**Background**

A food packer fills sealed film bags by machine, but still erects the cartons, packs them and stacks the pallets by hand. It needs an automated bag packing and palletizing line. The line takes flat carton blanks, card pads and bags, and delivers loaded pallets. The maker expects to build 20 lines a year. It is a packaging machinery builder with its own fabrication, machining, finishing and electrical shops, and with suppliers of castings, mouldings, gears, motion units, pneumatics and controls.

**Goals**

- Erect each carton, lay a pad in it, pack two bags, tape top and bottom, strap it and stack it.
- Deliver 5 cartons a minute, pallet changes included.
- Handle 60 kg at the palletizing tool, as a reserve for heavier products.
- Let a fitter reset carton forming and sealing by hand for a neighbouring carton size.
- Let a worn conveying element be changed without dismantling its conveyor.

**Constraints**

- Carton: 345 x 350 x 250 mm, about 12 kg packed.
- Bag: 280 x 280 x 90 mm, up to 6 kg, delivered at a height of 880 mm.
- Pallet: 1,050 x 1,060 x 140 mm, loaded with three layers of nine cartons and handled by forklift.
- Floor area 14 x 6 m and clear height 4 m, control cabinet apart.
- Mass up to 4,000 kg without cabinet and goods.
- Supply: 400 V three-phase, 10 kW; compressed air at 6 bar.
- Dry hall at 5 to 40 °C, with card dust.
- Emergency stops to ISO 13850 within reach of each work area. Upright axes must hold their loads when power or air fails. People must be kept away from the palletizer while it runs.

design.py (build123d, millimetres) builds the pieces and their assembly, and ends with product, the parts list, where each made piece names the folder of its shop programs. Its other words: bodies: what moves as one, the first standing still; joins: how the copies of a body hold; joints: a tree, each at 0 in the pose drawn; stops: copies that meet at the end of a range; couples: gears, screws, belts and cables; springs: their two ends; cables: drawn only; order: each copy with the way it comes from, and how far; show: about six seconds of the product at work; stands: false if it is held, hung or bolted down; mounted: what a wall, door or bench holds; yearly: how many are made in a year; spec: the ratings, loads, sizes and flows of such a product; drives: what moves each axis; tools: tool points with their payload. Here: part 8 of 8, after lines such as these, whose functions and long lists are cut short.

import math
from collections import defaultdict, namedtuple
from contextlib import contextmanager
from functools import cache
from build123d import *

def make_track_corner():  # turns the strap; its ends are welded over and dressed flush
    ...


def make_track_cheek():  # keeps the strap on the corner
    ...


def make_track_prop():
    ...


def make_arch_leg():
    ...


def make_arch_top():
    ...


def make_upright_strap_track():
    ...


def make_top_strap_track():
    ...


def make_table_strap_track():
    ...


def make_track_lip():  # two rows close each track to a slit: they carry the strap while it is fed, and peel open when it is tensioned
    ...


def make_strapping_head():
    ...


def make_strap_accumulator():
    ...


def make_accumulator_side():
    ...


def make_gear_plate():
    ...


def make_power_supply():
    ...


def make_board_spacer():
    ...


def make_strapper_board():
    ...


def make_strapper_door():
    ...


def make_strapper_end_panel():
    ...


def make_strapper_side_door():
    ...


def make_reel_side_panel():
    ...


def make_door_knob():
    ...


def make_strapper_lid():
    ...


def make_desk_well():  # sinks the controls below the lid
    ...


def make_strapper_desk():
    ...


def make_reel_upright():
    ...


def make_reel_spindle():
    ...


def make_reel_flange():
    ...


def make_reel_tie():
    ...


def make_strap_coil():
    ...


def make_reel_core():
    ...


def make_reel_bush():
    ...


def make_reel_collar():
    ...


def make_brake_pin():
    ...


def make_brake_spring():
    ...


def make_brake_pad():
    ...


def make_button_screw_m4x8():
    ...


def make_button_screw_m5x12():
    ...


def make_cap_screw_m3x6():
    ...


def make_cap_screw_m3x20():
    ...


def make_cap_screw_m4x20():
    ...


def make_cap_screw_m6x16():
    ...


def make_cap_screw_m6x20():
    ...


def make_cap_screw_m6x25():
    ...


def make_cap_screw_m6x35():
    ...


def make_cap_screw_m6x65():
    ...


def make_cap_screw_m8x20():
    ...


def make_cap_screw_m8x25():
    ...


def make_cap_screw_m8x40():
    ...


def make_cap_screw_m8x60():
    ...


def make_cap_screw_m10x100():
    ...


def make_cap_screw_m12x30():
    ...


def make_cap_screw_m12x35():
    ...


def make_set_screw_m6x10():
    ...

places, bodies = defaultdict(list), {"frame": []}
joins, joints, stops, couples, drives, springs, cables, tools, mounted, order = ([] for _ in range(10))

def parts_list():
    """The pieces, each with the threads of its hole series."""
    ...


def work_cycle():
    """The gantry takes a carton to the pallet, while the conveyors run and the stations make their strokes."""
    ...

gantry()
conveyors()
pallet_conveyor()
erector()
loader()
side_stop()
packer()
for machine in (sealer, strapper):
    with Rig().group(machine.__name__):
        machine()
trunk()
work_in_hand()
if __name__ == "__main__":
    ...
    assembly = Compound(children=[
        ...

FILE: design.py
        *[place * make_track_corner() for place in places["Track corner"]],  # Track corner
        *[place * make_track_cheek() for place in places["Track cheek"]],  # Track cheek
        *[place * make_track_prop() for place in places["Track prop"]],  # Track prop
        *[place * make_arch_leg() for place in places["Arch leg"]],  # Arch leg
        *[place * make_arch_top() for place in places["Arch top"]],  # Arch top
        *[place * make_upright_strap_track() for place in places["Upright strap track"]],  # Upright strap track
        *[place * make_top_strap_track() for place in places["Top strap track"]],  # Top strap track
        *[place * make_table_strap_track() for place in places["Table strap track"]],  # Table strap track
        *[place * make_track_lip() for place in places["Track lip"]],  # Track lip
        *[place * make_strapping_head() for place in places["Strapping head"]],  # Strapping head
        *[place * make_strap_accumulator() for place in places["Strap accumulator"]],  # Strap accumulator
        *[place * make_accumulator_side() for place in places["Accumulator side"]],  # Accumulator side
        *[place * make_gear_plate() for place in places["Gear plate"]],  # Gear plate
        *[place * make_power_supply() for place in places["Power supply"]],  # Power supply
        *[place * make_board_spacer() for place in places["Board spacer"]],  # Board spacer
        *[place * make_strapper_board() for place in places["Strapper board"]],  # Strapper board
        *[place * make_strapper_door() for place in places["Strapper door"]],  # Strapper door
        *[place * make_strapper_end_panel() for place in places["Strapper end panel"]],  # Strapper end panel
        *[place * make_strapper_side_door() for place in places["Strapper side door"]],  # Strapper side door
        *[place * make_reel_side_panel() for place in places["Reel side panel"]],  # Reel side panel
        *[place * make_door_knob() for place in places["Door knob"]],  # Door knob
        *[place * make_strapper_lid() for place in places["Strapper lid"]],  # Strapper lid
        *[place * make_desk_well() for place in places["Desk well"]],  # Desk well
        *[place * make_strapper_desk() for place in places["Strapper desk"]],  # Strapper desk
        *[place * make_reel_upright() for place in places["Reel upright"]],  # Reel upright
        *[place * make_reel_spindle() for place in places["Reel spindle"]],  # Reel spindle
        *[place * make_reel_flange() for place in places["Reel flange"]],  # Reel flange
        *[place * make_reel_tie() for place in places["Reel tie"]],  # Reel tie
        *[place * make_strap_coil() for place in places["Strap coil"]],  # Strap coil
        *[place * make_reel_core() for place in places["Reel core"]],  # Reel core
        *[place * make_reel_bush() for place in places["Reel bush"]],  # Reel bush
        *[place * make_reel_collar() for place in places["Reel collar"]],  # Reel collar
        *[place * make_brake_pin() for place in places["Brake pin"]],  # Brake pin
        *[place * make_brake_spring() for place in places["Brake spring"]],  # Brake spring
        *[place * make_brake_pad() for place in places["Brake pad"]],  # Brake pad
        *[place * make_button_screw_m4x8() for place in places["Button screw M4x8"]],  # Button screw M4x8
        *[place * make_button_screw_m5x12() for place in places["Button screw M5x12"]],  # Button screw M5x12
        *[place * make_cap_screw_m3x6() for place in places["Cap screw M3x6"]],  # Cap screw M3x6
        *[place * make_cap_screw_m3x20() for place in places["Cap screw M3x20"]],  # Cap screw M3x20
        *[place * make_cap_screw_m4x20() for place in places["Cap screw M4x20"]],  # Cap screw M4x20
        *[place * make_cap_screw_m6x16() for place in places["Cap screw M6x16"]],  # Cap screw M6x16
        *[place * make_cap_screw_m6x20() for place in places["Cap screw M6x20"]],  # Cap screw M6x20
        *[place * make_cap_screw_m6x25() for place in places["Cap screw M6x25"]],  # Cap screw M6x25
        *[place * make_cap_screw_m6x35() for place in places["Cap screw M6x35"]],  # Cap screw M6x35
        *[place * make_cap_screw_m6x65() for place in places["Cap screw M6x65"]],  # Cap screw M6x65
        *[place * make_cap_screw_m8x20() for place in places["Cap screw M8x20"]],  # Cap screw M8x20
        *[place * make_cap_screw_m8x25() for place in places["Cap screw M8x25"]],  # Cap screw M8x25
        *[place * make_cap_screw_m8x40() for place in places["Cap screw M8x40"]],  # Cap screw M8x40
        *[place * make_cap_screw_m8x60() for place in places["Cap screw M8x60"]],  # Cap screw M8x60
        *[place * make_cap_screw_m10x100() for place in places["Cap screw M10x100"]],  # Cap screw M10x100
        *[place * make_cap_screw_m12x30() for place in places["Cap screw M12x30"]],  # Cap screw M12x30
        *[place * make_cap_screw_m12x35() for place in places["Cap screw M12x35"]],  # Cap screw M12x35
        *[place * make_set_screw_m6x10() for place in places["Set screw M6x10"]],  # Set screw M6x10
    ])

product = {
    "name": "Carton packing and palletizing line with a three-axis gantry robot",
    "yearly": 20,
    "pieces": parts_list(),
    "bodies": bodies,
    "joins": joins,
    "joints": joints,
    "stops": stops,
    "couples": couples,
    "springs": springs,
    "drives": drives,
    "tools": tools,

    # The cabinet stands apart, with PLC, three servo drives and safety relay; its cables end at the field box on the gantry's far left post.
    # From there a hybrid cable (TRUNK: 400 V, 24 V, stop circuit and fieldbus) runs from box to box, with a spur to each valve terminal.
    # Sealer and strapper take their 400 V only through their own main switch: TRUNK from the pick conveyor's box to the switch, and on to the machine's box; their 24 V, stop circuit and fieldbus come by BUS.
    # 400 V three-phase, 25 A, from the main isolator through the safety contactors:
    #   bridge and carriage servos, 1 kW, 8 A peak, and lift servo, 2 kW, 16 A peak: a drive each, 4 x 1.5 mm2 (POWER), encoders on ENCODER cables
    #   ten 200 W gearmotors, 0.6 A, and the 750 W pallet motor, 2 A, whose brake has its rectifier in the terminal box: a starter each in their field boxes (POWER)
    #   one phase and neutral, 230 V 2 A, to the strapper's power supply
    # 24 V, 10 A, from the cabinet, behind an electronic fuse:
    #   lift brake, 0.9 A: the lift drive's brake output, a pair in its POWER cable
    #   bridge limit switches, the strapper's carton sensor, stop stations and the sealer's buttons: inputs of the field boxes (SENSOR)
    #   carriage and lift limit switches, crash switch, ejector valves and vacuum switch: three sensor boxes on the fieldbus (BUS)
    #   valves, reed switches and the pad stack's eye: the fieldbus node of each valve terminal
    #   the corner transfer's two motors, 3.5 A: a socket of the return conveyor's field box (BUS)
    #   the dump valve, 0.2 A: the safety relay, through the field box on the post (SENSOR)
    # 24 V, 13 A, from the strapper's power supply to its board: cam motor 5 A, feed motor 2.5 A, hot blade 2 A, a MOSFET each; its sensors and six buttons
    # Each of the two stop buttons and five stop stations opens the safety relay on two channels: it drops the contactors, takes torque off the drives,
    # sets the brakes and vents the air; pilot check valves hold every upright cylinder, the flap folders and the flap kicker.
    # Earth: a core of TRUNK and of every POWER cable; each frame is bonded at the stud of its field box by a strap that isn't drawn
    # Air, 6 bar, 1,200 l/min: from the service unit on the same post through the five valve terminals (AIR_MAIN, 5 bar at its end),
    # and to the gripper's ejector (AIR), whose check valve keeps the grip.
    "cables": cables,
    "order": order,
    "stands": False,
    "mounted": mounted,  # base plates, feet and the lugs of the plain legs are anchored to the floor
    "show": work_cycle(),
    "spec": {"grams": 3500000, "volts": 400, "watts": 10000, "loads": [{"on": tools[0]["on"], "newtons": 600, "way": [0, 0, -1]}]},
}
